**Self-propelled pallet stretch wrapper: product brief**

**Who and why**
- Warehouses and small factories that wrap mixed pallets wherever they stand. Many loads are too tall, long or heavy to bring to a fixed wrapper.
- The product is a battery cart that drives round a standing load and winds film on it from bottom to top.

**What it must do**
- Wrap loads from an 800 x 600 mm half pallet up, with no upper limit in plan and up to 1.8 m tall. The film must also lap a 144 mm high pallet.
- Stretch the film by at least 150% without dragging light loads.
- Run at 50 m/min or more along straight sides.
- Need no map, markers or floor fittings. One person brings it to the load.

**Fits with**
- Film rolls 500 mm wide on a 76 mm core, up to 250 mm across and 20 kg.
- 24 V battery supply, motors rated 900 W together. Ten hours' work with normal pallet changes, then an overnight charge from a 110 or 220 V socket.

**Limits**
- Parked: at most 2.0 m long, 1.6 m wide and 2.5 m high.
- At most 450 kg ready to run.
- Dry indoor use on flat concrete, 5 to 40 °C.

**Safety**
- It stops before its body reaches anything that it meets ahead.
- The film unit must not crush a foot, nor fall if its lifting gear fails.
- Emergency stop within reach; to EN 415-6.

**Business**
- 150 a year, at a middle price: cost matters, but downtime costs the customer more.
- We have a general machine-building shop for sheet metal, welding, machining, painting and assembly. Suppliers cover castings, mouldings, formed plastics, rubber, gears, printed parts and electronics.

The designer's answer:

## What the loads and the floor ask for

The cart weighs about 400 kg and carries a 20 kg roll, so I size for 420 kg. Four cases matter:

- **Emergency stop with the film unit up.** Tyre grip should allow about 2.8 m/s². I estimate the front wheels then carry about 2.2 kN.
- **Overturning at the mast's foot.** With 60 kg of mast at 1.0 m and 95 kg of loaded carriage at 1.6 m, the stop gives 2.8 x (60 x 1.0 + 95 x 1.6) = 0.59 kNm. The carriage hangs behind the mast, which takes off 95 x 9.81 x 0.25 = 0.23 kNm; I don't count on that. Masses and heights are estimates.
- **Lifting.** 95 kg is 932 N.
- **A caught feeler arm.** Peak traction is 53 Nm on a 125 mm wheel radius, or 424 N. At 0.79 m that puts up to 335 Nm on the steering.

## Choices that set the layout

| Question | Chosen | Alternative | Why it loses |
|---|---|---|---|
| Following the load | Sprung feeler wheel that turns the front wheels | Scanner and steering motor | Adds a drive, a sensor and a safety function to do what a spring does |
| Lifting | Closed chain loop | Strap on a 60 mm drum | A 2 mm strap needs nearly 7 turns for 1.54 m, so lifting speed changes by about 40% and the film laps with it |
| Stretching | Two rollers geared 3:1, with a motor | Braked roller | The load would have to pull the whole stretching force |
| Meeting obstacles | Sprung hoop with switches | Scanner field | The load itself stands about 0.55 m beside the hoop, and the field would have to follow the steering |

The batteries lie low between the axles. The mast stands over the rear axle and the carriage hangs behind it, so the batteries balance the carriage.

With a full roll at the top, they hold the cart only to an estimated tilt of 10°. Its centre of mass is then about (60 x 1.28 + 95 x 1.88 + 265 x 0.25) / 420 = 0.77 m up, and a rise of 12 mm would tip it over the rear wheels. A hard stop in reverse, from 25 m/min, can lift it by 0.417² / 19.6 = 9 mm, which is too near. Two feet are therefore welded to the tail, 15 mm clear of the floor, and meet it 182 mm behind the axle. Over them the cart must rise 49 mm, at a tilt of about 23°, before it falls.

## Following a load without a map

The kingpin stands 690 mm ahead of the rear axle and turns in two 30206 tapered bearings. The feeler arm reaches 790 mm, 68° to the right of the wheels' heading. A spring gives 43 Nm running straight. The feeler is then 331 mm ahead of the kingpin, so it presses on the load with 43 / 0.331 = 130 N. At 15° of right steer it is 33 / 0.134 = 246 N.

The right lock is 33°, which puts the turning centre 1.0 m from the cart's middle. I estimate 110 mm to spare at the corners of loads from 600 x 600 mm up.

When the tiller is let go, the spring can release about 70 J: 9 N/mm, stretched 129 mm on the left lock and 31 mm on the right. The right stop is therefore a 210 J shock absorber. The left stop is a rubber-sleeved post.

The arm is 50.8 x 25.4 x 3 box section. The caught-arm case gives 424 N x 0.50 m = 212 Nm at its outer bolt, or about 45 MPa.

## Driving only as fast as the hoop can stop

| Axis | Needed | Available |
|---|---|---|
| Traction | About 100 N rolling, up to 66 N film pull | 400 W through 26:1: 28 Nm / 0.125 m = 224 N |
| Lift | 932 N | 36 Nm / 30.5 mm = 1,180 N |
| Film | Surface speed above 65 m/min | 360 rpm x π x 70 mm = 79 m/min |

The drive could reach 90 m/min, but the control holds it to 65. The stop then takes 30 mm to trip, 54 mm of dead time and 1.083² / 5.6 = 0.21 m of braking: 0.29 m of the hoop's 0.35 m. On the right lock the fork plate is only 0.16 m behind the hoop, so speed falls to 40 m/min from 15° of steering on.

The hoop is a 1.21 mm hardened spring strip under ribbed rubber, screwed to two hinged leaves.

## Lifting, and not falling

The mast is one folded 184 x 144 mm channel, 3.42 mm thick. The overturning moment stresses it to only about 10 MPa. The trolley runs inside it on acetal rollers.

The sprocket overhangs its reducer by 73 mm. At the motor's rated pull the 18 mm shaft sees 1,180 N x 73 mm = 86 Nm, or 150 MPa turning over at every revolution. It is therefore quenched and tempered 42CrMo4, with a 1 mm radius at the collar. The notch lifts that to about 250 MPa, against an estimated fatigue limit of 310 MPa.

The chain lifts the trolley through a rocker. If the chain goes slack, a spring throws the rocker's pawl into a ladder with 30 mm pitch. A trip plate under the carriage has 12.6 mm of travel and two switches. A 250 mm roll overhangs the carriage's base by 43 mm, so the plate reaches out under the whole roll, and its posts at that end stand 39 mm beyond its middle so that it doesn't tip. A foot at the far edge lifts it by 1.5 x 564 / 230 = 3.7 mm before a switch opens.

A worm alone can creep under load, so the lift motor has a spring-applied brake of 2 Nm. The carriage puts at most 932 N x 30.5 mm / 60 = 0.47 Nm on it. The lift's speed board opens the brake only while it drives, and the brake closes whenever the board loses its supply.

## Stretching film without pulling the load over

An 18-tooth pinion drives a 54-tooth wheel on the slow roller, which drives a second 18-tooth pinion on the fast one. That gives 3:1, or 200% stretch. A sprung dancer sets the motor's speed and keeps an estimated 40 to 66 N in the film, against 9 Nm / 35 mm = 257 N that the rollers can apply: 6 Nm from the motor, and 3 Nm that the film hands back through the slow roller.

## Making 150 a year

No piece justifies a hard die at this volume.

| Pieces | Material | Process | What it asks of the shape |
|---|---|---|---|
| Chassis, deck, trolley, carriage plates | S235 | Laser, jig drilling, welding | Flat plates in a few thicknesses |
| Mast, carriage frame, hood, control box | S235 | Laser and bend | One inside radius per gauge |
| Beam, feeler arm | S235 box section | Sawn | Straight lengths, mitred joints |
| Kingpin, stop post, roller pins | S355 | Turned | Simple steps |
| Shell, lid, gear cover | ABS | Vacuum-formed | 1.5 to 3° draft, rounded edges |
| Pinions, wheel | C45 | Hobbed, hardened, bore ground | Open teeth, broached keyway |
| Stretch rollers | S355 and NBR | Turned, vulcanised | Bare core ends to centre the mould |
| Tiller head | PA12 | Powder-printed | No draft needed |

Transaxle, reducers, motors, wheels, bearings, chain, batteries, charger and switchgear are bought.

## Leads that must move

Lift motor, control box and carriage leads rise behind a steel cover inside the mast, away from the chain. The carriage's two cables continue in an energy chain and end in a latched plug. The tiller's lead has a gland at each side of its pivot.

## Putting it together and keeping it running

1. Weld the chassis; fit transaxle, steering, hoop and feeler.
2. Build the mast with its lift and trolley, then bolt it down with four M10 bolts.
3. Fit batteries, charger and the electrical plate.
4. Build the carriage on the bench and bolt it to the trolley.
5. Fit covers and tiller; drop the film roll over its cones.

The lid comes off after two screws. With their strap and leads off, the batteries lift straight out through the hatch, and the electrical devices face into it.

## Check against the brief

| Target | Verdict |
|---|---|
| 800 x 600 mm loads | To be tested; 110 mm corner clearance estimated. Nothing limits the size in plan: a yaw sensor counts the wraps |
| 1.8 m tall | Met: film edge at 2.08 m, about 2.04 m after necking |
| Lap on a 144 mm pallet | Met by 35 mm if each edge of the film necks in 40 mm; the margin is thin, so the necking must be measured |
| 150% stretch | Met: 200% |
| Light loads not dragged | To be tested; the feeler's 130 to 246 N may shift the lightest, and its spring must then be weaker |
| 50 m/min | Met: 65 on the straight, 40 in turns |
| No floor fittings, one operator | Met: the feeler steers by the load alone, and one person drives it up by the tiller |
| Film roll | Width and core fit. A 250 mm roll isn't sure to: it clears the hood by only 1 mm as it is lowered on, less than hood and roll can stray, so hood and roof must be set back there |
| 24 V, 900 W | Met: 400 + 250 + 250 W |
| Ten hours | Not shown: 190 W estimated mean x 10 h = 1.9 kWh, but no wrap starts with 20% left, so only 1.92 of 2.4 kWh counts, and less when cold or aged. Larger batteries or a lower draw are needed, then a test |
| Overnight charge | Met: 100 Ah / 15 A is about 7 h, and 7 of the 14 h between shifts are left for the final stage |
| Parked size | Met: 1.77 x 1.41 x 2.24 m at most; with the steering held on its left lock the arm makes it 2.14 m long |
| 450 kg | Met as drawn: 400 kg, and at most 420 kg with a full roll; the arm's bumper, the film unit's guard and any larger batteries must fit in the 30 kg left |
| 5 to 40 °C, dry flat concrete | To be tested; the tail feet clear the floor by 15 mm |
| Stops before body contact | Not met from the hoop's right edge outward, where the feeler arm can touch before the cart has stopped: the arm must carry a sprung bumper with a stop switch, 0.29 m ahead of it and out to the feeler wheel, its clearance at the load's corners still to be checked. Nor is it met on the left, where the film unit stands 464 - 329 = 135 mm outside the hoop: it needs a wider hoop or its own guard with a stop switch. Elsewhere to be tested; on the lock it needs about 0.15 of 0.16 m |
| Foot protection | To be tested, with a 250 mm roll too: 3.7 mm to trip and 4.6 mm to stop, of 12.6 |
| No fall | To be tested |
| Emergency stop, EN 415-6 | Stop button fitted on the control box, but 1.2 m behind the hoop's nose, out of reach from the tiller, which must get a second one; conformity to be tested |
| Middle price | Not costed; to be priced for 150 a year before release |

There are two more weak spots. Beyond 25° of right steer the feeler lies behind the kingpin and can't yield to a side push, so a wrap starts only at 15° or less. With a full roll at the top, only the tail feet keep the cart from falling once it tilts back beyond an estimated 10°; that is to be tested with a hard stop in reverse.

The model that follows still lacks the arm's bumper, the film unit's guard on the left and the tiller's stop button. They guard people, so the cart can't be released until they are drawn in and tested.

design.py (build123d, millimetres) builds the pieces and their assembly, and ends with product, the parts list, where each made piece names the folder of its shop programs. Its other words: bodies: what moves as one, the first standing still; joins: how the copies of a body hold; joints: a tree, each at 0 in the pose drawn; stops: copies that meet at the end of a range; loops: pins that close a linkage; couples: gears, screws, belts and cables; followers: pushed along until they touch; rolls: how it runs on the floor; springs: their two ends; cables: drawn only; order: each copy with the way it comes from, and how far; show: about six seconds of the product at work; along: threaded on before the wire is fixed; carries: the load of its use; yearly: how many are made in a year; spec: the ratings, loads, sizes and flows of such a product; drives: what moves each axis; tools: tool points with their payload. Part 1 of 6:

FILE: design.py
"""Self-propelled pallet stretch wrapper. The origin lies on the floor under the rear axle; the front is -x, the load stands at +y."""
import functools
import math

from build123d import *


# ---------------------------------------------------------------- stock
GAUGE_18, GAUGE_16, GAUGE_14, GAUGE_11, GAUGE_10 = 1.21, 1.52, 1.9, 3.04, 3.42
PLATE_5, PLATE_6, PLATE_10, PLATE_13, PLATE_16, PLATE_19 = 4.76, 6.35, 9.53, 12.7, 15.88, 19.05
BEND_R = {GAUGE_16: 1.6, GAUGE_14: 2, GAUGE_11: 3.2, GAUGE_10: 4}
PITCH = {3: 0.5, 4: 0.7, 5: 0.8, 6: 1, 8: 1.25, 10: 1.5, 12: 1.75}
CLEAR = {3: 3.4, 4: 4.5, 5: 5.5, 6: 6.6, 8: 9, 10: 11}
CLINCH = {4: (5.4, 7.9, 2), 5: (6.4, 8.7, 2), 6: (8.7, 11, 4)}  # self-clinching nuts: hole, body, height
EDGE = 0.5  # lead-in on turned ends
SLIP = 0.02  # comes off a shaft that slides into a bearing or hub
TIGHT = 0.03  # comes off the hole of a dowel or cup that is pressed in
SEAT = 0.02  # comes off the seat of a ball bearing (N7)
SIDES = (-1, 1)  # left, right

# ---------------------------------------------------------------- chassis
FLOOR_Z, DECK_Z = 31, 267
FLOOR_TOP, DECK_TOP = FLOOR_Z + PLATE_10, DECK_Z + PLATE_13
TUB_HALF = 327
BODY_HALF = TUB_HALF + GAUGE_11
FRONT_WALL_X, BACK_WALL_X, TAIL_X = -496, -142, 110  # the battery bay lies between the first two
TUB_END = BACK_WALL_X + PLATE_10
TAIL_FOOT = (190, 15)  # how far back it reaches, 26 mm short of the lowered carriage, and its height over the floor
POST = (19.05, 12.7)
POST_X = (-464, BACK_WALL_X - POST[0] / 2)
PANEL_X, PANEL_SCREW_Z = -486, (50, 244)
BEAM, BEAM_WALL, BEAM_HALF = (101.6, 50.8), 4.8, 310
BOX_X, BOX_INNER, BOX_TOP = -607, 250, 209
CHEEK_Y = 245 + PLATE_19 / 2
CAP, CAP_SCREW_X, CAP_GAP = (110, 44), 40, 1  # axle clamp
BAY = (340, 384)  # opening in the deck
BAY_X = (FRONT_WALL_X + PLATE_13 + BACK_WALL_X) / 2
WALL_PORT = (272, 80)  # y and z of the bumper leads' holes
DECK_PORTS, BUMPER_PORT = {"drive": (-76, 165), "tiller": (-640, -130)}, (-170, 230)

# ---------------------------------------------------------------- traction
REAR_D, REAR_W, REAR_RIM_D, REAR_Y = 250, 60, 194, 305
AXLE_Z = REAR_D / 2
AXLE_TUBE_D, AXLE_TUBE_END, HALF_SHAFT_D, REAR_HUB_W = 50, 272, 25, 44
DRIVE_AT, DRIVE_RATIO = (-55, 75), 26  # the motor's axis from the axle's
HUB_WASHER_D = 45
SPOKES = 6

# ---------------------------------------------------------------- steering
# The locks count from straight ahead; it stands turned to the right. On the right lock it turns wide enough to pass
# the corners of any load from 600 x 600 up with 110 mm to spare.
KING_X, LOCK, STEER_POSE = -690, (-33, 60), 16
STEER = [a + STEER_POSE for a in LOCK]
FRONT_D, FRONT_W, FRONT_RIM_D, FRONT_Y, TRAIL = 200, 50, 144, 100, 35
FRONT_X, FRONT_Z = KING_X + TRAIL, FRONT_D / 2
FRONT_AXLE_D = 25.4
FORK_GAP, FORK_NOSE, FORK_TAIL, FORK_Z = 34, -135, 78, 205  # x from the kingpin
FORK_HALF, FORK_TOP = FORK_GAP / 2 + PLATE_6, FORK_Z + PLATE_10
TAPER = (30, 62, 17.25, 16, 14)  # bearing 30206: bore, outside, width, cone, cup
KING_Z = (262, 342)  # outer faces of the two cones
KING_COLLAR_D, KING_FLATS, KING_THREAD = 38.1, 22, 20
HOUSING_D, HOUSING_FLANGE, HOUSING_PCD = 76, (120, 12), 98
LEVER_R, LEVER_W, LEVER_ANGLE, LEVER_TOP = 80, 30, 18, KING_Z[1] + PLATE_13
LOBE_R, LOBE_OFF = 28, 3  # the lever's hub is off centre, so that its gap to the steering sensor tells the angle
STEER_SENSOR_R, STEER_LUG_R, STEER_SENSOR_ANGLE, STEER_SENSOR_Z = 31.5, 66, 235, KING_Z[1] + PLATE_13 / 2
STOP_R, STOP_POST, STOP_SLEEVE = 80, (28.575, 52), (25, 38, 25)
STOP_ANGLE = LEVER_ANGLE + STEER[1] + math.degrees(math.asin((LEVER_W + STOP_SLEEVE[1]) / 2 / STOP_R))  # the left lock
# When the tiller is let go, the spring throws the steering on to its right lock. That stop is a shock absorber, screwed in to set the lock
ABSORBER_THREAD, ABSORBER_NOSE, ABSORBER_STROKE = (25, 1.5, 80), (30, 38), 23  # thread, pitch, length; diameter, length
ABSORBER_ROD, ABSORBER_NUT = (16, 53, 16), (32, 8)  # diameter, length, radius of its tip; flats, height
ABSORBER_ANGLE, ABSORBER_Z, ABSORBER_LUG_W, ABSORBER_LUG_BACK = LEVER_ANGLE + STEER[0], KING_Z[1] + PLATE_13 / 2, 44, 55
SPRING_R, SPRING_ANGLE, FEELER_SPRING_L = 70, -63, 300
SPRING_SLEEVE, SPRING_NECK = (25.4, 45), (16, 10.5)  # the hook swivels on the neck
SPRING_Z = LEVER_TOP + SPRING_SLEEVE[1] + SPRING_NECK[1] / 2
FEELER_SPRING = dict(wire=7, outer=58, active_coils=20, free_length=249)  # 43 Nm running straight, 17 Nm on the right lock
EYE_D, EYE_STOCK, EYE_LUG, EYEBOLT_L = 30, 7, 38, 92  # on the right lock the spring is hooked on slack, and the nut draws it 31 mm

# ---------------------------------------------------------------- feeler
ARM_ANGLE, ARM_AHEAD, ARM_REACH = 68, 38, 790  # to the right of the front wheels' heading, and how far it passes ahead of the kingpin
ARM, ARM_WALL, ARM_R = (50.8, 25.4), 3, 4.5
ARM_ROOT, ARM_KNEE, ARM_SLOPE, ARM_HIGH = 130, 415, 30, 230
ARM_LOW = FORK_Z - ARM[1] / 2
ARM_RISE = ARM_HIGH - ARM_LOW
ARM_BOLTS = (170, 290)
CLAMP = (60, 50.8, 31.75)
FEELER_D, FEELER_W, FEELER_RIM_D, FEELER_HUB_W, FEELER_Z, FEELER_BOLTS = 320, 85, 160, FRONT_W, 86, 6
SPINDLE_D, SPINDLE_BORE, SPINDLE_TOP, FEELER_LIFT = 23.812, 23.84, 350, (-35, 88)

# ---------------------------------------------------------------- tiller
PIVOT = (-852, 84)
TILLER, TILLER_WALL, TILLER_CORNER = (25.4, 31.75), 3, 4.5
TILLER_LEAN, TILLER_TAIL, TILLER_FOOT, TILLER_R, TILLER_BEND, TILLER_NECK = 11, 48, 143, 620, 67.5, 138
TILLER_SWING = 50
TILLER_PORT = 25  # the button lead's gland lies so near the pivot that its tip moves only 36 mm
TILLER_VENT = (5, 169)  # the small hole in its left side, and how far above the pivot
GLAND = (12, 1.5, 8, 22)  # thread, pitch, thread's length, height
SLEEVE = (15.875, 10.2, FORK_GAP - 0.8)
GRIP_D, GRIP_WALL, GRIP_R, GRIP_LEG, GRIP_AT = 15.875, 1.5, 70, 75, 15
HEAD, HEAD_END, HEAD_FROM, HEAD_SCREWS, HEAD_BUTTON_Y = (44, 58, 120), 4, 46, (64, 118), 13
STRUT_R, STRUT_ANGLE, STRUT_BASE, STRUT_Y = 42, -138, (-715, 52), -33
REST_Z = 185
STOP_BAR_D, STOP_BAR_AT = 12.7, 35

# ---------------------------------------------------------------- bumper
BUMPER_Z, BUMPER_H = 42, 98
BUMPER_PIVOT, KNUCKLE_D, KNUCKLE_BORE, BUMPER_PIN_D, BUMPER_PIN_HOLE = (-621, 319), 19.05, 9.85, 9.525, 9.8
KNUCKLE_L, KNUCKLES, KNUCKLE_SEAM = BOX_TOP - PLATE_5 - FLOOR_TOP - 1, 5, (17.5, 1.3)  # the five knuckles are one tube with grooves
HOOP_Y = BUMPER_PIVOT[1] - KNUCKLE_D / 2  # inner face of the spring strip
HOOP_START, HOOP_STRAIGHT, HOOP_R, HOOP_ANGLE, HOOP_FLAT = -636, 139, 850, 16, 40
RIB_R, RIB_PITCH, RUBBER_T, RIB_T = 8, 26, 7, 18
HOOP_T = GAUGE_18  # hardened and tempered strip, yield 1400 MPa; a post pushed 300 mm into the nose bends it to 1230 MPa
HOOP_SCREW_X, HOOP_SLEEVE = -662, (5.3, 7, RUBBER_T)  # the screws bear on steel sleeves in the rubber
BUMPER_SWITCH_X, BUMPER_SWITCH, PLUNGER, BUMPER_SWING = -560, (50, 28, 20), 7, 3.5
BUMPER_SWITCH_Y = HOOP_Y - PLATE_5 - PLUNGER - BUMPER_SWITCH[1] / 2
LEAF_END, LEAF_STOP_R, LEAF_STOP_D = -512, 99, 8
BUMPER_SPRING = dict(wire=1, outer=9, active_coils=16, free_length=48)  # 2.2 Nm a hinge: cornering doesn't trip it, 75 N at the nose does
BUMPER_SPRING_X, BUMPER_SPRING_Z, BUMPER_LUG_Y = -530, 113, 270
BUMPER_SPRING_L = HOOP_Y - PLATE_5 - BUMPER_LUG_Y - PLATE_6

# ---------------------------------------------------------------- covers
RIM_Z, COVER_WALL = 263, 3
SHELL_PLAN = dict(nose=-798, rear=140, half=336, nose_r=420, corner_r=180, rear_r=60)
SHELL_CROWN = [(-830, 362, 418), (-760, 400, 478), (-660, 438, 531), (-560, 462, 557), (-460, 474, 560),
               (-300, 481, 540), (-100, 484, 512), (40, 485, 500), (170, 485, 496)]  # x, height at the side, height in the middle
SHELL_DRAFT, SHELL_EDGE_R = 2, 45
LID_PLAN = dict(nose=-500, rear=110, half=288, nose_r=1200, corner_r=42, rear_r=48)
LID_CROWN = [(-520, 440, 536), (-450, 494, 598), (-350, 556, 660), (-230, 598, 699),
             (-110, 612, 710), (0, 607, 699), (70, 594, 678), (140, 570, 642)]
LID_Z, LID_DRAFT, LID_EDGE_R = 466, 3, 30
WELL_PLAY, WELL_DRAFT, WELL_BRIM_R, WELL_FLOOR_R = 3, 1.5, 7, 3
HATCH = (-483, 80, 256, 70)  # from x, to x, half width, corner; the batteries lift straight out through it
SHELL_NOTCH, LID_NOTCH, NOTCH_R = 99, 95, 8
SHELL_SIDE_SCREWS, SHELL_NOSE_SCREW, SHELL_REAR_SCREW = (-524, -79), 9, 230  # x; degrees off the nose; y
SHELL_SCREW_Z = DECK_Z + PLATE_13 / 2
SHELL_GAP, SHELL_PAD, SHELL_HOLE, SHELL_WASHER = 3.5, (5.3, 12, 4), 8, (5.3, 12, 1)  # it floats on rubber pads, and shrinks and grows in wide holes
INLET, INLET_FACE = (-208, 296), (46, 28, 7)
KEEPER, KEEPER_Z, KEEPER_SCREW_Y, KEEPER_SCREW_Z = (22, 70, 20), 705.5, 22, 718.5

# ---------------------------------------------------------------- mast and lift
MAST_X, MAST_REAR, MAST_HALF, MAST_TOP, MAST_LIP = -10, 134, 92, 2205, 59
MAST_Z, MAST_MID = DECK_TOP + PLATE_13, (MAST_X + MAST_REAR) / 2
MAST_IN, LIP_IN, SIDE_IN = MAST_X + GAUGE_10, MAST_REAR - GAUGE_10, MAST_HALF - GAUGE_10
FOOT_X, FOOT_HALF = -45, 130
FOOT_BOLTS = [(x, s * 112) for x in (-25, 80) for s in SIDES]  # they pass right through the deck, the rear ones 25 mm clear of the tail wall
MAST_CAP_Z, CAP_SCREWS_X = MAST_TOP - 2 - PLATE_13, (20, 104)
CAP_SCREW_Z = MAST_CAP_Z + PLATE_13 / 2
STRIP_HALF, STRIP_SCREW_Y, STRIP_LUG_H = 40.5, 22, 27
STRIP_SCREW_Z = (MAST_Z + 18, CAP_SCREW_Z)
FLAG, FLAG_X, FLAG_Z, FLAG_SCREW = (46, 54), 130, (332, 2093), (-16, 12)
FLAG_SCREWS = [(FLAG_X + FLAG_SCREW[0], z + k * FLAG_SCREW[1]) for z in FLAG_Z for k in SIDES]
# The lower flag stops the carriage 6 mm above its buffers, with the film's edge 69 mm above the floor: necked in by 40, it still laps a 144 mm pallet by 35.
LIFT, LIFT_RATIO, BUFFER = (-137, 1400), 60, (30, 15)
CHAIN_X, CHAIN_PITCH, CHAIN_LINKS, SPROCKET_TEETH = 30, 12.7, 294, 15  # 08B chain
CHAIN_W, CHAIN_INNER, CHAIN_H, CHAIN_ROLLER = 14.5, 7.75, 11.8, 8.5
SPROCKET_R, TOOTH_W, SPROCKET_W = CHAIN_PITCH / 2 / math.sin(math.pi / SPROCKET_TEETH), 7.2, 28
SPROCKET_Z = 2130
IDLER_Z = SPROCKET_Z - (CHAIN_LINKS - SPROCKET_TEETH) / 2 * CHAIN_PITCH
REDUCER_X, REDUCER_W, WORM_Y, REDUCER_PCD, LIFT_SHAFT_D = -82, 78, -40, 87, 18  # size 40 worm reducer
LADDER_W, LADDER_Z, WINDOW_W, WINDOW_H, RUNG_PITCH, FIRST_SILL = 36, (370, 1990), 25, 18, 30, 377  # the fall catch drops into it
TENSIONER, TENSIONER_SCREW_Y, IDLER_PIN_D, JACK_Z, JACK_X = (68, 56), 22, 16, 408, 3
MAST_PORT_Z, MOTOR_PORT, DESK_PORT = 470, (-26, 1930), (-20, 1280)
# A steel channel on the inside of the front wall shuts the cables off from chain and trolley
WAY_HALF, WAY_Z, WAY_POST, WAY_SCREWS = 42, (446, 1985), (7.1, 20), [(4, 510), (-4, 1965)]
WAY_FACE = MAST_X + WAY_POST[1] + GAUGE_16
TIE_MOUNT, TIE_Y = (28, 6.5), 25
MAST_TIES = [(-TIE_Y, z) for z in (620, 1050, 1700)] + [(TIE_Y, z) for z in (620, 1050, 1380)]
# The energy chain hangs between the lift chain's strands, from the cable way's face down and up again to the trolley
CARRIER, CARRIER_WALL, CARRIER_R, CARRIER_PITCH, CARRIER_LINKS = (15, 28), (2, 4), 48, 20, 54
CARRIER_TAB, CARRIER_LOOP_Z, CARRIER_END_Z, CARRIER_SCREW = 2.5, 550, 690, (8, 18)
CARRIER_X = WAY_FACE + CARRIER_TAB + CARRIER[0] / 2
CARRIER_TOP = 2 * CARRIER_LOOP_Z - CARRIER_END_Z + CARRIER_LINKS * CARRIER_PITCH - round(math.pi * CARRIER_R)
CARRIER_REAR = CARRIER_X + 2 * CARRIER_R
WAY_PORT_Z = CARRIER_TOP + 70  # the carriage's cables leave the cable way here, and drop into the energy chain
WAY_POSTS = WAY_SCREWS + [(s * CARRIER_SCREW[0], CARRIER_TOP + CARRIER_SCREW[1]) for s in SIDES]

# ---------------------------------------------------------------- trolley
TROLLEY_Y, TROLLEY_X = 45, (2, 124)
TROLLEY_OUT = TROLLEY_Y + PLATE_10
TROLLEY_Z = (MAST_Z + BUFFER[1] - LIFT[0], MAST_CAP_Z - BUFFER[1] - LIFT[1])
TROLLEY_ARM_Z, BUFFER_X = (470, 710), 78
ROLLER_D, ROLLER_W, ROLLER_Y, ROLLER_PIN_HOLE = 50, 18, 70, 13
ROLLER_Z, ROLLER_PLAY = (460, 735), (0.04, 2)  # the carriage's weight loads the lower front and upper rear rollers; the others stand off by more than the folds stray
ROLLERS = ([(MAST_IN + ROLLER_D / 2 + play, z) for z, play in zip(ROLLER_Z, ROLLER_PLAY)]
           + [(LIP_IN - ROLLER_D / 2 - play, z) for z, play in zip(ROLLER_Z[::-1], ROLLER_PLAY)])
PAD_X, PAD_D, PAD_GRIP, PAD_SHIMS, PAD_PLAY = 64, 25.4, 18, 2, 0.3  # 0 to 4 mm of shims fit each pad to its mast, and take up its wear
PAD_L = SIDE_IN - TROLLEY_OUT - PAD_SHIMS - PAD_PLAY
TIE_BAR_X, TIE_BAR_Z = 98, (675, 720)
TIE_BAR_REAR = TIE_BAR_X + PLATE_6
WIRE_WINDOW, DUCT, DUCT_X, DUCT_Z = (64, 196), (12.7, 25.4, 1.5, 2), (112, 150), 650  # the trailing cables leave the mast in a tube
DUCT_GROMMET = (0.7, 10)  # wall, length
# Fall catch: the chain lifts the trolley by a rocker, and so holds the rocker's pawl in; when it goes slack, a spring throws the pawl into the ladder.
ROCKER, ROCKER_R, ROCKER_SWING, ROCKER_PIN = (66, IDLER_Z + 19 * CHAIN_PITCH), 13, 8, (12, 30)
ROCKER_WINDOW, BRACKET_H, ROCKER_SHIM = (36, 36), 56, (12.1, 18, 1.5)
PAWL = [(TROLLEY_OUT, 565), (TROLLEY_OUT, 532), (68, 528.5), (78.5, 527), (68, 565)]
PAWL_SPRING, PAWL_SPRING_Z, PAWL_POCKET = dict(wire=1.1, outer=10, active_coils=5, free_length=21), 550, (10.5, 11)
# A duplex connecting link (ISO 606 08B-2) closes the chain: it goes in from the rear, through one cheek, both end bushes and the other cheek.
LINK_PIN_D, LINK_PIN_L, LINK_PIN_HOLE, LINK_PLATE, LINK_WAIST = 4.45, 29.5, 4.6, 1.5, 8.4
LINK_KEEPER, LINK_SPACER, LINK_WASHER = (38.4, ROCKER[1]), (4.3, 7, LINK_PLATE), (4.3, 12, 1)  # a screwed washer holds its plate down
ROCKER_HALF = PLATE_19 / 2 + PLATE_5
LIMIT_X, LIMIT_Y, LIMIT_Z, LIMIT_PORT = 146, MAST_HALF - 2.5, (490, 690), (180, 600)
MOUNT, MOUNT_Z = (250, 290), 575
MOUNT_BOLTS = [(s * 108, MOUNT_Z + k * 120) for s in SIDES for k in SIDES]

# ---------------------------------------------------------------- film carriage
BASE_Z, ROOF_Z = 178, 744
BASE_TOP, ROOF_TOP = BASE_Z + PLATE_6, ROOF_Z + PLATE_10
FRAME_X, FRAME_FLANGE, FRAME_Y = 218, (262, 238), (-176, 135)  # the right flange ends short of the film's way out
BASE_X, BASE_Y = (FRAME_X - 2, 470), (-420, 140)
HOOD_X, HOOD_Y, HOOD_Z = (214, 481), (-212, 142), (741, 840)
HOOD_SCREW_Y, FEED_BUTTON, TENSION_KNOB = (-190, 120), (95, 800), (-115, 800)
LEDGE, LEDGE_SCREW_Y = (25.4, 12.7, 290), (-140, -20, 70)
LEDGE_X = FRAME_X + GAUGE_11 + LEDGE[0] / 2
COVER_END, COVER_SCREW = 304, (238, (207, 722))
GUARD_X, GUARD_FROM, GUARD_SPLIT, GUARD_Z = 452, 350, -140, (188, 738)
DOOR_END = 286  # with the last roller it leaves two slits of 9 mm on the load's side
HINGE, HINGE_Z, HINGE_SCREW, DOOR_SWING = (25, 50, 6, 7), (235, 695), (17, 15), 120  # leaf, height, thickness, knuckle radius
CATCH, CATCH_Y, MAGNET, MAGNET_Z = (24, 44, 20), 70, (10, 44, 15), 196.5
TRIP_POST, TRIP_HOLE = (7.1, 22), 9.5
TRIP_X, TRIP_Y = (224, 484), (-464, 132)  # the trip plate hangs under the base and the whole of a 250 mm roll
TRIP_POSTS, TRIP_SWITCHES = [(x, y) for x in (240, 400) for y in (-205, 100)], [(295, -130), (375, 60)]
TRIP_Z = BASE_TOP - TRIP_POST[1]
TRIP_TRAVEL, TRIP_PLUNGER = BASE_Z - TRIP_Z - GAUGE_11, (6, 26, 15)  # diameter, length, stroke
PILLAR_D, PILLARS = 19.05, [(425, -150), (425, 113)]
MODULE, PINION_TEETH, WHEEL_TEETH, GEAR_W, GEAR_BORE, GEAR_Z, BACKLASH = 2.5, 18, 54, 25, 16, 778, 0.2  # 200% stretch
CENTRES = MODULE * (PINION_TEETH + WHEEL_TEETH) / 2
SLOW = (395, -40)
FAST, FEED = (SLOW[0] - CENTRES, SLOW[1]), (SLOW[0], SLOW[1] + CENTRES)
FEED_RATIO, FEED_PCD, FEED_PILOT = 5, 64, 40
STRETCH_D, STRETCH_Z, CORE_D, CORE_WALL, PLUG_L, COVER_BARE = 70, (192, 722), 57.15, 4.76, 20, 3
JOURNAL_D, JOURNAL_NECK, PLUG_PRESS, STUB_SPIGOT, END_PLAY = 20, 25, 0.08, 14, 1.5  # the upper bearing locates the roller, the lower one floats
FLANGE, FLANGE_PILOT, FLANGE_LIP, FLANGE_BOLTS = (75, 12), (48, 8), 37, 60
GUIDE_D, GUIDE_WALL, GUIDE_Z, GUIDE_AXLE_D = 31.75, 3, (197, 729), 14.287
GUIDES = [(334, -162), (262, 126)]  # the second stands proud of the frame, so that the film leaves from it
DANCER, DANCER_R, DANCER_ANGLE, DANCER_SWING = (322, 100), 62, -100, 20
DANCER_D, DANCER_PIN_D, DANCER_ARM_Z, BUSH = 15.875, 12, (187, 735), (16, 6, 22, 2)
CAM_Z, CAM_ANGLE, CAM_ARM, CAM_W, CAM_STOP_R, DOWEL_D = 756, 170, 52, 14, 36, 6
DANCER_POST, DANCER_SPRING_Z = (264, 14), 780
DANCER_SPRING = dict(wire=2, outer=14, active_coils=28, free_length=82)  # 40 to 66 N in the film
SENSOR_L, SENSOR_Z, LUG_W = 50, 766, 26
CAM_SENSOR_X, LUG_BACK = 345, 24
PHOTOCELL, PHOTOCELL_AIM = (440, 137), 117  # it looks 27 degrees ahead, at the point round which the cart turns on its lock, so it never misses a small load
ROOF_PORT, HOOD_SOCKET = (262, -125), (288, -150)
# A cap shuts the gears in, and the sensors' leads are tied over it
GEAR_ROOMS, GEAR_COVER_WALL, GEAR_COVER_DRAFT, GEAR_COVER_R, GEAR_COVER_TRIM = [(SLOW, 76.5), (FEED, 39.5), (FAST, 48.5)], 2, 3, 5, 8
GEAR_POST, GEAR_POSTS, GEAR_TIES, GEAR_TIE_HOLE = (8, 65), [(325, -80), (335, 20), (430, 30)], [(310, -50), (395, 45)], (4.5, 7)
GEAR_COVER_TOP = ROOF_TOP + GEAR_POST[1] + GEAR_COVER_WALL
HOOD_TIES = [(440, 20), (400, -150)]
PLUG, PLUG_AT = (34, 40, 95), (-148, 497)
ROLL = (358, -338)
FILM_D, FILM_L, FILM_CORE, FILM_Z = 195, 508, (76, 90, 516), 196  # the core's bore is the trade's 76 mm
ROLL_SPINDLE_D, ROLL_SPINDLE_L, CONE_BORE, THRUST_D = 19.05, 417, 19.5, 96
CONE_Z, CONE_H, TOP_CONE_H, COLLAR = BASE_TOP + GAUGE_11, 96, 36, (31.75, 14)

# ---------------------------------------------------------------- control box
DESK_AT, DESK_TURN, DESK_W, DESK_Z, DESK_HALF = (-103, -37), 38, 204, (1201, 1581), 85
DESK_H, DESK_MID = DESK_Z[1] - DESK_Z[0], sum(DESK_Z) / 2
DESK_SCREWS = [(y, k * 150) for y in (-50, -10) for k in SIDES]
JUNCTION, JUNCTION_Y, JUNCTION_SCREW = (24, 130, 18), -30, 72
FASCIA, FASCIA_SCREW, WINDOW = (156, 378), (71, 180), (124, 356)
CONTROL_U, CONTROL_V, TOP_ROW = 28, (4, -74, -149), (-36, 17, 160)
DISPLAY, DISPLAY_V, DISPLAY_CUT = (108, 73), 98, (98, 63)
CONTROL_HOLE = 22.5  # the standard hole for 22 mm controls
BEACON_AT = (-76, 2)

# ---------------------------------------------------------------- electrics
BATTERY, BATTERY_Y, TERMINAL_AT, HANDLE_X = (330, 173, 214), 95, (135, 55), 100
BATTERY_TOP = FLOOR_TOP + BATTERY[2]
CHARGER, CHARGER_AT, EARTH_AT, MAINS_AT = (190, 100, 62), (-370, 258), (-200, 262), (250, 320)
CHARGER_SCREWS = [(k * 103, s * 35) for k in SIDES for s in SIDES]
RACK_X, RACK_HALF, RACK_H, RACK_FOOT, RACK_SCREW = -52, 235, 325, 36, (22, 222)  # its devices face forward, into the hatch
RACK_BACK = RACK_X + GAUGE_11
BOARD, BOARD_T, BOARD_HOLE, BOARD_Y, BOARD_Z, STANDOFF_H = (140, 100), 2.4, (65, 45), (-155, 0, 155), 545, 14
# The aluminium rack is the boards' heat sink: each bridge lies on a soft pad, on a block that is screwed to it with thermal grease.
HEAT_BLOCK, HEAT_BLOCK_AT, HEAT_SCREW, HEAT_PAD_T = (76, 38.1, 9.525), (-9, 3), 20, 1.78
GROMMETS = {"Small": (16, 9), "Large": (26, 9), "Desk": (36, 7), "Mast": (36, 6, 34)}  # hole, length, and how far the hole is drawn out
BOARD_PLUGS = {"supply": (-46, -38), "motor": (0, -38), "signal": (42, -38)}
RAIL_Y, RAIL_L, RAIL_Z, RAIL_SCREW = -66, 314, 385, 150
PLC_Y, RELAY_Y, TERMINALS_Y, MONITOR_Y, GYRO_Y, CONTACTOR_Y, FUSE_Y = -148, -62, -2, 45, 66, 135, 205
PLC, RELAY, TERMINALS = (120, 90, 66, 20), (45, 96, 76, 8), (72, 66, 52, 6)  # wide, high, deep, ways in a row
MONITOR, GYRO = (17.5, 90, 60, 2), (22.5, 90, 60, 2)
LIFT_RELAY, LIFT_RELAY_AT, LIFT_RELAY_SCREW = (34, 30, 40), (80, 464), 24


def polar(r, angle, about=(0, 0)):
    return about[0] + r * math.cos(math.radians(angle)), about[1] + r * math.sin(math.radians(angle))


def ring_of(d, count, first=45, about=(0, 0)):
    return [polar(d / 2, first + 360 * k / count, about) for k in range(count)]


def corners(a, b):
    return [(i * a, k * b) for i in SIDES for k in SIDES]


def at(point, way=(0, 0, 1), x=None):
    """The place whose z axis points that way."""
    return Plane(origin=point, z_dir=way, x_dir=x).location


UP, DOWN, AHEAD, ASTERN, LEFT, RIGHT = (0, 0, 1), (0, 0, -1), (-1, 0, 0), (1, 0, 0), (0, -1, 0), (0, 1, 0)
KING = (KING_X, 0)
STEERED = Location((KING_X, 0, 0), (0, 0, -STEER_POSE)) * Pos(-KING_X, 0, 0)  # the fork's sizes are taken with it straight
FORK_AHEAD, FORK_ASTERN, FORK_LEFT, FORK_RIGHT = [(*polar(1, a - STEER_POSE), 0) for a in (180, 0, -90, 90)]
ARM_HEADING = 180 - ARM_ANGLE - STEER_POSE
ARM_PLACE = Location((KING_X, 0, 0), (0, 0, ARM_HEADING)) * Pos(0, ARM_AHEAD, 0)  # x runs along the feeler arm
FEELER = polar(ARM_REACH, ARM_HEADING, polar(ARM_AHEAD, ARM_HEADING + 90, KING))
TILLER_PLACE = STEERED * Location((PIVOT[0], 0, PIVOT[1]), (0, -TILLER_LEAN, 0))  # z runs up the tiller's foot
NECK = Location((TILLER_R - TILLER_R * math.cos(math.radians(TILLER_BEND)), 0, TILLER_FOOT + TILLER_R * math.sin(math.radians(TILLER_BEND))), (0, TILLER_BEND, 0))
STRUT_TIP = polar(STRUT_R, TILLER_LEAN + STRUT_ANGLE, PIVOT)
STRUT_L = math.dist(STRUT_TIP, STRUT_BASE)
STRUT_WAY = ((STRUT_TIP[0] - STRUT_BASE[0]) / STRUT_L, 0, (STRUT_TIP[1] - STRUT_BASE[1]) / STRUT_L)
STOP_BAR = polar((TILLER[0] + STOP_BAR_D) / 2, TILLER_LEAN + TILLER_SWING, polar(STOP_BAR_AT, TILLER_LEAN + TILLER_SWING - 90, PIVOT))
DANCER_ROLL = polar(DANCER_R, DANCER_ANGLE, DANCER)
CAM_PIN = polar(CAM_ARM, CAM_ANGLE, DANCER)
CAM_STOPS = [polar(CAM_STOP_R, a + s * math.degrees(math.asin((CAM_W + DOWEL_D) / 2 / CAM_STOP_R)), DANCER) for a, s in ((CAM_ANGLE, 1), (CAM_ANGLE - DANCER_SWING, -1))]
DESK_WAY = (*polar(1, -90 - DESK_TURN), 0)
DESK_FACE = at((*DESK_AT, DESK_MID), DESK_WAY, (*polar(1, -DESK_TURN), 0))
FEELER_HOOK = (SPRING_NECK[0] + FEELER_SPRING["wire"]) / 2  # from the middle of the sleeve to the wire round it
DANCER_HOOK = (6 + DANCER_SPRING["wire"]) / 2
DANCER_SPRING_L = math.dist(CAM_PIN, DANCER_POST) + 2 * DANCER_HOOK


# ================================================================ features
def holes(d, points):
    """Round holes in the open sketch."""
    with Locations(*points):
        Circle(d / 2, mode=Mode.SUBTRACT)


def drilled(d, places, depth):
    """Holes through a wall of the open part."""
    with Locations(*places):
        Hole(d / 2, depth)


def tapped(m, places, depth):
    """Blind threads in the open part, drilled two pitches deeper; each place looks out of its hole."""
    core, floor = (m - PITCH[m]) / 2, depth + 2 * PITCH[m]
    with BuildPart(mode=Mode.PRIVATE) as room:
        with BuildSketch(Plane.XZ):
            Polygon((0, 0), (0, -floor - 0.6 * core), (core, -floor), (core, -depth), (m / 2, -depth), (m / 2, 0), align=None)
        revolve(axis=Axis.Z)
    with Locations(*places):
        add(room.part, mode=Mode.SUBTRACT)


def span(x, y, r=0, mode=Mode.ADD):
    """A rectangle in the open sketch, between two x and two y."""
    with Locations((sum(x) / 2, sum(y) / 2)):
        if r:
            RectangleRounded(abs(x[1] - x[0]), abs(y[1] - y[0]), r, mode=mode)
        else:
            Rectangle(abs(x[1] - x[0]), abs(y[1] - y[0]), mode=mode)


def block(x, y, z, mode=Mode.ADD):
    """A box in the open part, between two x, two y and two z."""
    with Locations((sum(x) / 2, sum(y) / 2, sum(z) / 2)):
        Box(abs(x[1] - x[0]), abs(y[1] - y[0]), abs(z[1] - z[0]), mode=mode)


def rod(d, a, b, mode=Mode.ADD):
    """A cylinder in the open part, from one point to another."""
    way = Vector(b) - Vector(a)
    with Locations(at(a, way)):
        Cylinder(d / 2, way.length, align=(Align.CENTER, Align.CENTER, Align.MIN), mode=mode)


def keyway(d, key, middle):
    """The seat of a DIN 6885 key (width, height, length) on the +x side of a shaft along z."""
    with BuildSketch(Plane.YZ.offset(d / 2 - key_depth(key))) as seat:
        with Locations((0, middle)):
            SlotOverall(key[2], key[0], rotation=90)
    extrude(seat.sketch, key[1], mode=Mode.SUBTRACT)


def key_depth(key):
    return key[1] / 2 + 0.5


def key_reach(d, key):
    """From the axis to the floor of the hub's keyway."""
    return d / 2 + key[1] - key_depth(key) + 0.3


def turned(outside, inside=(), start=0, edge=EDGE):
    """Half the section of a turned piece along z, from steps of (diameter, length), with its ends chamfered."""
    def side(steps, way):
        z, points = start, []
        for d, length in steps:
            points += [(d / 2, z), (d / 2, z + length)]
            z += length
        if not edge or not steps[0][0]:
            return points
        (r0, z0), (r1, z1) = points[0], points[-1]
        return [(r0 - way * edge, z0), (r0, z0 + edge), *points[1:-1], (r1, z1 - edge), (r1 - way * edge, z1)]

    total = sum(length for _, length in outside)
    with BuildSketch(Plane.XZ) as section:
        Polygon(*side(outside, 1), *side(inside or [(0, total)], -1)[::-1], align=None)
    return section.sketch


def folded(t, *points):
    """The section of a folded sheet, from its outer corners, counter-clockwise."""
    outer = [Vector(p) for p in points]
    lefts = [(b - a).normalized().rotate(Axis.Z, 90) for a, b in zip(outer, outer[1:])]
    inner = [p + (u + v) * (t / (1 + u.dot(v))) for p, u, v in zip(outer, lefts[:1] + lefts, lefts + lefts[-1:])]
    with BuildSketch() as section:
        Polygon(*outer, *inner[::-1], align=None)
        for bends, r in ((outer[1:-1], BEND_R[t] + t), (inner[1:-1], BEND_R[t])):
            fillet([section.vertices().sort_by_distance(p)[0] for p in bends], r)
    return section.sketch


def box_tube(w, h, wall, r):
    with BuildSketch() as section:
        RectangleRounded(w, h, r)
        RectangleRounded(w - 2 * wall, h - 2 * wall, r - wall, mode=Mode.SUBTRACT)
    return section.sketch


def involute(teeth):
    """The outline of a 20 degree spur gear with a tooth on +x."""
    pitch, pressure = MODULE * teeth / 2, math.radians(20)
    base, tip, root = pitch * math.cos(pressure), pitch + MODULE, pitch - 1.25 * MODULE
    roll = lambda a: math.tan(a) - a
    half = lambda r: math.degrees((math.pi * MODULE - BACKLASH) / 4 / pitch + roll(pressure) - roll(math.acos(min(base / r, 1))))
    foot, step = max(base, root), 360 / teeth
    radii = [foot + (tip - foot) * k for k in (0, 0.1, 0.3, 0.6, 1)]
    with BuildSketch() as outline:
        with BuildLine():
            for a in (k * step for k in range(teeth)):
                for s in SIDES:
                    Spline(*[polar(r, a + s * half(r)) for r in radii])
                    if foot > root:
                        Line(polar(root, a + s * half(foot)), polar(foot, a + s * half(foot)))
                ThreePointArc(polar(tip, a - half(tip)), polar(tip, a), polar(tip, a + half(tip)))
                ThreePointArc(polar(root, a + half(foot)), polar(root, a + step / 2), polar(root, a + step - half(foot)))
        make_face()
    return outline.sketch


HUB_KEY, REDUCER_KEY, SPROCKET_KEY, GEAR_KEY = (8, 7, 36), (6, 6, 50), (6, 6, 22), (5, 5, 20)
B6001, B6004, B6204, B6205 = (12, 28, 8, 17.1), (20, 42, 12, 27), (20, 47, 14, 28.6), (25, 52, 15, 33.6)  # bore, outside, width, over the inner ring


# ================================================================ chassis
def bumper_horn(s):
    """The outline of a bumper box with its hinge lug, in the open sketch."""
    span((BOX_X, FRONT_WALL_X), (s * BOX_INNER, s * BODY_HALF))
    span((BUMPER_PIVOT[0], BOX_X + 1), (s * (2 * BUMPER_PIVOT[1] - BODY_HALF), s * BODY_HALF))
    with Locations((BUMPER_PIVOT[0], s * BUMPER_PIVOT[1])):
        Circle(BODY_HALF - BUMPER_PIVOT[1])
    holes(BUMPER_PIN_HOLE, [(BUMPER_PIVOT[0], s * BUMPER_PIVOT[1])])


def bumper_switch_screws(s):
    return [(BUMPER_SWITCH_X + k * 17, s * BUMPER_SWITCH_Y) for k in SIDES]


def leaf_stops(s):
    """The dowels that the leaf's tail meets, inward and outward; its spring holds it on the outer one."""
    faces = (HOOP_Y - PLATE_5 - LEAF_STOP_D / 2, HOOP_Y + LEAF_STOP_D / 2)
    places = [polar(y - BUMPER_PIVOT[1], 90 + a, polar(LEAF_STOP_R, a, BUMPER_PIVOT)) for y, a in zip(faces, (-BUMPER_SWING, 0))]
    return [(x, s * y) for x, y in places]


def make_floor():
    with BuildPart() as part:
        with BuildSketch():
            span((FRONT_WALL_X, TUB_END), (-TUB_HALF, TUB_HALF))
            span((FRONT_WALL_X, PANEL_X), (-BODY_HALF, BODY_HALF))
            for s in SIDES:
                bumper_horn(s)
                holes(CLEAR[4], bumper_switch_screws(s))
                holes(LEAF_STOP_D - TIGHT, leaf_stops(s))
            holes(8, [(BAY_X, 0)])
        extrude(amount=PLATE_10)
    return part.part


def make_front_wall():
    with BuildPart() as part:
        with BuildSketch(Plane.YZ):
            span((-TUB_HALF, TUB_HALF), (0, DECK_Z - FLOOR_TOP))
            holes(16, [(s * WALL_PORT[0], WALL_PORT[1] - FLOOR_TOP) for s in SIDES])
        extrude(amount=PLATE_13)
    return part.part


def make_back_wall():
    with BuildPart() as part:
        with BuildSketch(Plane.YZ):
            span((-TUB_HALF, TUB_HALF), (0, DECK_Z - FLOOR_TOP))
            holes(CLEAR[10], [(0, AXLE_Z - FLOOR_TOP)])  # takes the transaxle's torque
        extrude(amount=PLATE_10)
    return part.part


def make_corner_post():
    with BuildPart() as part:
        with BuildSketch():
            Rectangle(*POST)
        extrude(amount=DECK_Z - FLOOR_TOP)
        drilled(6, [at((0, 0, z - FLOOR_TOP), RIGHT) for z in PANEL_SCREW_Z], POST[1])
    return part.part


def make_axle_cheek():
    with BuildPart() as part:
        with BuildSketch(Plane.XZ):
            span((TUB_END, TAIL_X), (FLOOR_Z - AXLE_Z, DECK_Z - AXLE_Z))
            span((-CAP[0] / 2 - 1, CAP[0] / 2 + 1), (-AXLE_Z, 0), mode=Mode.SUBTRACT)
            holes(AXLE_TUBE_D, [(0, 0)])
        extrude(amount=PLATE_19 / 2, both=True)
        tapped(10, [at((k * CAP_SCREW_X, 0, 0), DOWN) for k in SIDES], 20)
    return part.part


def make_axle_cap():
    with BuildPart() as part:
        with BuildSketch(Plane.XZ):
            span((-CAP[0] / 2, CAP[0] / 2), (-CAP[1], -CAP_GAP))
            holes(AXLE_TUBE_D, [(0, 0)])
        extrude(amount=PLATE_19 / 2, both=True)
        drilled(CLEAR[10], [at((k * CAP_SCREW_X, 0, 0)) for k in SIDES], CAP[1])
    return part.part


def make_tail_wall():
    with BuildPart() as part:
        with BuildSketch(Plane.YZ):
            span((-CHEEK_Y - PLATE_19 / 2, CHEEK_Y + PLATE_19 / 2), (0, DECK_Z - FLOOR_Z))
            span((130, 225), (140, 200), 20, Mode.SUBTRACT)  # hand hole to the brake release
        extrude(amount=PLATE_5)
    return part.part


def make_tail_foot():
    """It keeps the cart from tipping back; the axle cheek in front of it takes its load."""
    root, (tip, clear) = TAIL_X + PLATE_5, TAIL_FOOT
    with BuildPart() as part:
        with BuildSketch(Plane.XZ) as sketch:
            Polygon((root, 190), (root, 45), (tip - 40, clear), (tip, clear), (tip, 45), align=None)
            fillet(sketch.vertices().group_by(Axis.X)[-1], 8)
        extrude(amount=PLATE_13 / 2, both=True)
    return part.part


def make_beam():
    with BuildPart() as part:
        extrude(Plane.XZ * box_tube(*BEAM, BEAM_WALL, 1.5 * BEAM_WALL), BEAM_HALF, both=True)
        drilled(6, [at((0, 0, -BEAM[1] / 2))], 2 * BEAM_WALL)  # vent
    return part.part


def make_beam_cap():
    with BuildPart() as part:
        with BuildSketch(Plane.XZ):
            RectangleRounded(BEAM[0] - 3, BEAM[1] - 3, BEAM_WALL)
        extrude(amount=PLATE_5 / 2, both=True)
    return part.part


def make_left_bumper_box():
    with BuildPart() as part:
        extrude(folded(GAUGE_11, (BOX_X, -BOX_INNER), (BOX_X, -BODY_HALF), (PANEL_X, -BODY_HALF)), BOX_TOP - PLATE_5 - FLOOR_TOP)
        block((BOX_X - 1, BOX_X + 5), (-HOOP_Y - 3, -HOOP_Y + 9), (-1, BUMPER_Z + BUMPER_H + 1 - FLOOR_TOP), Mode.SUBTRACT)  # the leaf's tail passes here
    return part.part


def make_right_bumper_box():
    left = make_left_bumper_box()
    with BuildPart() as part:
        mirror(left, Plane.XZ)
    return part.part


def make_box_top():
    with BuildPart() as part:
        with BuildSketch():
            bumper_horn(1)
        extrude(amount=PLATE_5 / 2, both=True)
    return part.part


def shell_screws(inset):
    """Where the shell's screws meet the outline that lies so far inside its rim, and the ways they look."""
    plan = SHELL_PLAN
    centre = (plan["nose"] + plan["nose_r"], 0)
    return ([((x, s * (plan["half"] - inset)), (0, s, 0)) for s in SIDES for x in SHELL_SIDE_SCREWS]
            + [(polar(plan["nose_r"] - inset, a, centre), (*polar(1, a), 0)) for a in (180 + SHELL_NOSE_SCREW, 180 - SHELL_NOSE_SCREW)]
            + [((plan["rear"] - inset, s * SHELL_REAR_SCREW), ASTERN) for s in SIDES])


def shell_lean(z):
    return (z - RIM_Z) * math.tan(math.radians(SHELL_DRAFT))


DECK_INSET = COVER_WALL + shell_lean(DECK_TOP) + SHELL_GAP


def make_deck():
    outline = plan(**SHELL_PLAN, inset=DECK_INSET)
    with BuildPart() as part:
        with BuildSketch():
            add(outline)
            span((BAY_X - BAY[0] / 2, BAY_X + BAY[0] / 2), (-BAY[1] / 2, BAY[1] / 2), 8, Mode.SUBTRACT)
            holes(HOUSING_D + 0.4, [KING])
            holes(8, ring_of(HOUSING_PCD, 4, 20, KING))
            holes(10, FOOT_BOLTS)
            holes(26, DECK_PORTS.values())
            holes(16, [(BUMPER_PORT[0], s * BUMPER_PORT[1]) for s in SIDES])
            holes(6, [(RACK_X + RACK_SCREW[0], s * RACK_SCREW[1]) for s in SIDES] + [EARTH_AT])
            holes(5, [(CHARGER_AT[0] + x, CHARGER_AT[1] + y) for x, y in CHARGER_SCREWS])
        extrude(amount=PLATE_13)
        tapped(5, [at((*p, PLATE_13 / 2), way) for p, way in shell_screws(DECK_INSET - 0.02)], 15)
    return part.part


def make_side_panel():
    with BuildPart() as part:
        with BuildSketch(Plane.XZ):
            span((PANEL_X + 0.5, TUB_END), (FLOOR_Z, DECK_Z - 1), 3)
            holes(CLEAR[6], [(x, z) for x in POST_X for z in PANEL_SCREW_Z])
        extrude(amount=GAUGE_11 / 2, both=True)
    return part.part


def make_hub_washer():
    with BuildPart() as part:
        with BuildSketch():
            Circle(HUB_WASHER_D / 2)
            holes(CLEAR[10], [(0, 0)])
        extrude(amount=PLATE_5)
    return part.part


# ================================================================ steering
def make_kingpin_housing():
    low, high, seat = KING_Z[0] + 2, KING_Z[1] - 2, (TAPER[1] - TIGHT, TAPER[2] - 2)
    outside = [(HOUSING_D, DECK_TOP - low), HOUSING_FLANGE, (HOUSING_D, high - DECK_TOP - HOUSING_FLANGE[1])]
    with BuildPart() as part:
        revolve(turned(outside, [seat, (TAPER[1] - 7, high - low - 2 * seat[1]), seat], low - DECK_TOP), Axis.Z)
        drilled(CLEAR[8], [at((*p, 0)) for p in ring_of(HOUSING_PCD, 4, 20)], HOUSING_FLANGE[1])
    return part.part


KING_SHOULDER = LEVER_TOP - 0.5 - FORK_TOP
KING_FLAT_L = PLATE_13 + 0.5


def make_kingpin():
    collar = KING_Z[0] - FORK_TOP
    steps = [(TAPER[0] - 0.2, PLATE_10), (KING_COLLAR_D, collar), (TAPER[0] - SLIP, KING_SHOULDER - collar), (KING_THREAD - 2.4, 3), (KING_THREAD, 23)]
    with BuildPart() as part:
        revolve(turned(steps, start=-PLATE_10, edge=1), Axis.Z)
        for s in SIDES:
            block((-TAPER[0], TAPER[0]), (s * KING_FLATS / 2, s * TAPER[0]), (KING_SHOULDER - KING_FLAT_L, KING_SHOULDER), Mode.SUBTRACT)
    return part.part


def make_steering_lever():
    with BuildPart() as part:
        with BuildSketch():
            with Locations((0, -LOBE_OFF)):
                Circle(LOBE_R)
            SlotCenterPoint((LEVER_R / 2, 0), (LEVER_R, 0), LEVER_W)
            holes(12, [(SPRING_R, 0)])
            with BuildSketch(mode=Mode.SUBTRACT):
                Circle(TAPER[0] / 2 + 0.15)
                Rectangle(2 * TAPER[0], KING_FLATS + 0.2, mode=Mode.INTERSECT)
        extrude(amount=PLATE_13)
    return part.part


def make_stop_post():
    with BuildPart() as part:
        revolve(turned([STOP_POST, STOP_SLEEVE[::2]], edge=1), Axis.Z)
    return part.part

def make_absorber_lug():
    height = ABSORBER_Z - DECK_TOP
    with BuildPart() as part:
        with BuildSketch(Plane.YZ) as sketch:
            span((-ABSORBER_LUG_W / 2, ABSORBER_LUG_W / 2), (0, height + ABSORBER_LUG_W / 2))
            fillet(sketch.vertices().group_by(Axis.Y)[-1], 10)
            holes(ABSORBER_THREAD[0], [(0, height)])
        extrude(amount=PLATE_16 / 2, both=True)
    return part.part


def make_spring_lug():
    with BuildPart() as part:
        with BuildSketch(Plane.XZ):
            Polygon((-30, 0), (30, 0), (16, SPRING_Z - DECK_TOP + 16), (-16, SPRING_Z - DECK_TOP + 16), align=None)
            holes(CLEAR[10], [(0, SPRING_Z - DECK_TOP)])
        extrude(amount=PLATE_13 / 2, both=True)
    return part.part


def make_spring_sleeve():
    with BuildPart() as part:
        revolve(turned([SPRING_SLEEVE, SPRING_NECK], [(12.2, SPRING_SLEEVE[1] + SPRING_NECK[1])], edge=0.2), Axis.Z)
    return part.part


def sensor_lug(height):
    """A tab with a thread for an M12 sensor so high above its foot."""
    with BuildPart() as part:
        with BuildSketch(Plane.YZ) as sketch:
            span((-LUG_W / 2, LUG_W / 2), (0, height + LUG_W / 2))
            fillet(sketch.vertices().group_by(Axis.Y)[-1], 6)
            holes(12, [(0, height)])
        extrude(amount=PLATE_6 / 2, both=True)
    return part.part


def make_steering_lug():
    return sensor_lug(STEER_SENSOR_Z - DECK_TOP)


def coil(spring, length):
    wire, r = spring["wire"], (spring["outer"] - spring["wire"]) / 2
    with BuildPart() as part:
        with BuildSketch(Plane.XY.offset(2 * r)):
            Circle(r + wire / 2)
            Circle(r - wire / 2, mode=Mode.SUBTRACT)
        extrude(amount=length / 2 - 2 * r)
        with BuildLine(Plane.XZ) as path:
            Line((r, 2 * r + wire), (r, r))
            JernArc((r, r), (0, -1), r, -200)
        with BuildSketch(Plane.XY.offset(2 * r + wire)) as stock:
            with Locations((r, 0)):
                Circle(0.49 * wire)
        sweep(stock.sketch, path.wire())
        split(bisect_by=Plane.XY)  # its length is taken between the middles of the hooks' wire
        mirror(about=Plane.XY.offset(length / 2))
    return part.part


def make_feeler_spring():
    return coil(FEELER_SPRING, FEELER_SPRING_L)


def make_fork_cheek():
    pivot, strut, bar = [(x - KING_X, z) for x, z in (PIVOT, STRUT_BASE, STOP_BAR)]
    with BuildPart() as part:
        with BuildSketch(Plane.XZ) as sketch:
            Polygon((FORK_NOSE, FORK_Z), (FORK_NOSE, 116), (pivot[0] - 17, 106), (pivot[0] - 17, 68), (-62, 68),
                    (strut[0] - 14, strut[1] - 14), (strut[0] + 20, strut[1] - 14), (FORK_TAIL, 84), (FORK_TAIL, FORK_Z), align=None)
            fillet(sketch.vertices().filter_by(lambda v: v.Y < FORK_Z - 1), 8)
            holes(10.2, [pivot])
            holes(6, [strut])
            holes(8, [(FORK_NOSE + 52, 144)])
            holes(STOP_BAR_D + 0.2, [bar])
            holes(FRONT_AXLE_D + 0.2, [(TRAIL, FRONT_Z)])
        extrude(amount=PLATE_6 / 2, both=True)
    return part.part


NOSE_Z, FORK_PORT_X = 165, -95  # the tiller's lead passes under the nose, and lies in a loop between the cheeks


def make_fork_nose():
    with BuildPart() as part:
        with BuildSketch(Plane.YZ):
            span((-FORK_GAP / 2, FORK_GAP / 2), (NOSE_Z, FORK_Z))
            holes(8, [(0, REST_Z)])
        extrude(amount=PLATE_6)
    return part.part


def make_fork_plate():
    way, pad, rim = 180 - ARM_ANGLE, ARM[0] / 2 + 2, FORK_HALF + 6
    root = polar(ARM_AHEAD, way + 90)
    tip = polar(ARM_BOLTS[1] + 25, way, root)
    with BuildPart() as part:
        with BuildSketch() as sketch:
            Polygon((FORK_NOSE, -rim), (-20, -52), (FORK_TAIL + 6, -rim), (FORK_TAIL + 6, rim), polar(pad, way - 90, tip), polar(pad, way + 90, tip), (FORK_NOSE, rim), align=None)
            fillet(sketch.vertices(), 6)
            holes(TAPER[0], [(0, 0)])
            holes(CLEAR[10], [polar(r, way, root) for r in ARM_BOLTS])
            holes(GLAND[0], [(FORK_PORT_X, 0)])
        extrude(amount=PLATE_10)
    return part.part


def make_stop_bar():
    with BuildPart() as part:
        Cylinder(STOP_BAR_D / 2, 2 * FORK_HALF)
    return part.part


def make_front_axle():
    seat, body = (B6204[0] - SLIP, FRONT_W - 0.5), (FRONT_AXLE_D, 2 * FRONT_Y - FRONT_W)
    end = body[1] / 2 + seat[1]
    with BuildPart() as part:
        revolve(turned([seat, body, seat], start=-end), Axis.Z)
        tapped(8, [at((0, 0, s * end), (0, 0, s)) for s in SIDES], 20)
    return part.part


def make_wheel_spacer():
    length = FRONT_W - 2 * B6204[2]
    with BuildPart() as part:
        revolve(turned([(FRONT_AXLE_D, length)], [(B6204[0] + 0.2, length)], -length / 2), Axis.Z)
    return part.part


# ================================================================ feeler
def arm_tube(length, mitres):
    """A length of the arm's tube along x, measured on its middle line, with the mitre at each end in degrees."""
    lean = [math.tan(math.radians(m)) * ARM[1] for m in mitres]
    with BuildPart() as part:
        extrude(Plane.YZ.offset(-ARM[1]) * box_tube(*ARM, ARM_WALL, ARM_R), length + 2 * ARM[1])
        with BuildSketch(Plane.XZ):
            Polygon((-lean[0], -ARM[1]), (length - lean[1], -ARM[1]), (length + lean[1], ARM[1]), (lean[0], ARM[1]), align=None)
        extrude(amount=ARM[0], both=True, mode=Mode.INTERSECT)
    return part.part


ARM_CRANK_RUN = ARM_RISE / math.tan(math.radians(ARM_SLOPE))
ARM_TUBES = {"root": (ARM_KNEE - ARM_ROOT, (0, -ARM_SLOPE / 2)),
             "crank": (math.hypot(ARM_RISE, ARM_CRANK_RUN), (ARM_SLOPE / 2, ARM_SLOPE / 2)),
             "tip": (ARM_REACH - CLAMP[0] / 2 - ARM_KNEE - ARM_CRANK_RUN, (-ARM_SLOPE / 2, 0))}


def make_arm_root():
    tube = arm_tube(*ARM_TUBES["root"])
    with BuildPart() as part:
        add(tube)
        drilled(16, [at((r - ARM_ROOT, 0, 0)) for r in ARM_BOLTS], ARM[1])
    return part.part


def make_arm_sleeve():
    """It keeps the bolt from crushing the tube; its welds are dressed flush"""
    with BuildPart() as part:
        revolve(turned([(SLEEVE[0], ARM[1])], [(CLEAR[10], ARM[1])]), Axis.Z)
    return part.part


def make_arm_crank():
    return arm_tube(*ARM_TUBES["crank"])


def make_arm_tip():
    return arm_tube(*ARM_TUBES["tip"])


def make_arm_clamp():
    with BuildPart() as part:
        Box(*CLAMP)
        Hole(SPINDLE_BORE / 2)
        rod(10, (0, 0, 0), (CLAMP[0] / 2, 0, 0), Mode.SUBTRACT)
    return part.part


def make_feeler_spindle():
    with BuildPart() as part:
        revolve(turned([(B6204[0] - SLIP, FEELER_HUB_W - 0.5), (SPINDLE_D, SPINDLE_TOP - FEELER_Z - FEELER_HUB_W / 2)], start=0.5 - FEELER_HUB_W, edge=1), Axis.Z)
        tapped(8, [at((0, 0, 0.5 - FEELER_HUB_W), DOWN)], 20)
    return part.part


# ================================================================ tiller
def make_tiller():
    with BuildPart() as part:
        with BuildLine(Plane.XZ) as path:
            Line((0, -TILLER_TAIL), (0, TILLER_FOOT))
            bow = JernArc((0, TILLER_FOOT), (0, 1), TILLER_R, -TILLER_BEND)
            PolarLine(bow @ 1, TILLER_NECK, 90 - TILLER_BEND)
        sweep(Plane.XY.offset(-TILLER_TAIL) * box_tube(*TILLER, TILLER_WALL, TILLER_CORNER), path.wire())
        drilled(16, [at((0, 0, 0), RIGHT)], TILLER[1])
        drilled(GLAND[0], [at((TILLER[0] / 2, 0, TILLER_PORT), ASTERN)], 2 * TILLER_WALL)
        drilled(TILLER_VENT[0], [at((0, -TILLER[1] / 2, TILLER_VENT[1]), LEFT)], 2 * TILLER_WALL)
        drilled(3, [NECK * at((TILLER[0] / 2, 0, z), ASTERN) for z in HEAD_SCREWS], 2 * TILLER_WALL)
    return part.part


def make_tiller_lug():
    eye, face = polar(STRUT_R, STRUT_ANGLE), -TILLER[0] / 2
    with BuildPart() as part:
        with BuildSketch(Plane.XZ) as sketch:
            Polygon((face, eye[1] + 17), (eye[0] - 10, eye[1] + 9), (eye[0] - 10, eye[1] - 9), (face, eye[1] - 17), align=None)
            fillet(sketch.vertices().group_by(Axis.X)[0], 8)
            holes(6, [eye])
        extrude(amount=PLATE_13 / 2, both=True)
    return part.part


def make_tiller_sleeve():
    with BuildPart() as part:
        revolve(turned([(SLEEVE[0], SLEEVE[2])], [SLEEVE[1:]], -SLEEVE[2] / 2), Axis.Z)
    return part.part


def make_grip():
    with BuildPart() as part:
        with BuildLine() as path:
            Line((-GRIP_R, 0), (-GRIP_R, GRIP_LEG))
            ThreePointArc((-GRIP_R, GRIP_LEG), (0, GRIP_LEG + GRIP_R), (GRIP_R, GRIP_LEG))
            Line((GRIP_R, GRIP_LEG), (GRIP_R, 0))
        with BuildSketch(Plane.XZ):
            with Locations((-GRIP_R, 0)):
                Circle(GRIP_D / 2)
                Circle(GRIP_D / 2 - GRIP_WALL, mode=Mode.SUBTRACT)
        sweep(path=path.wire())
    return part.part
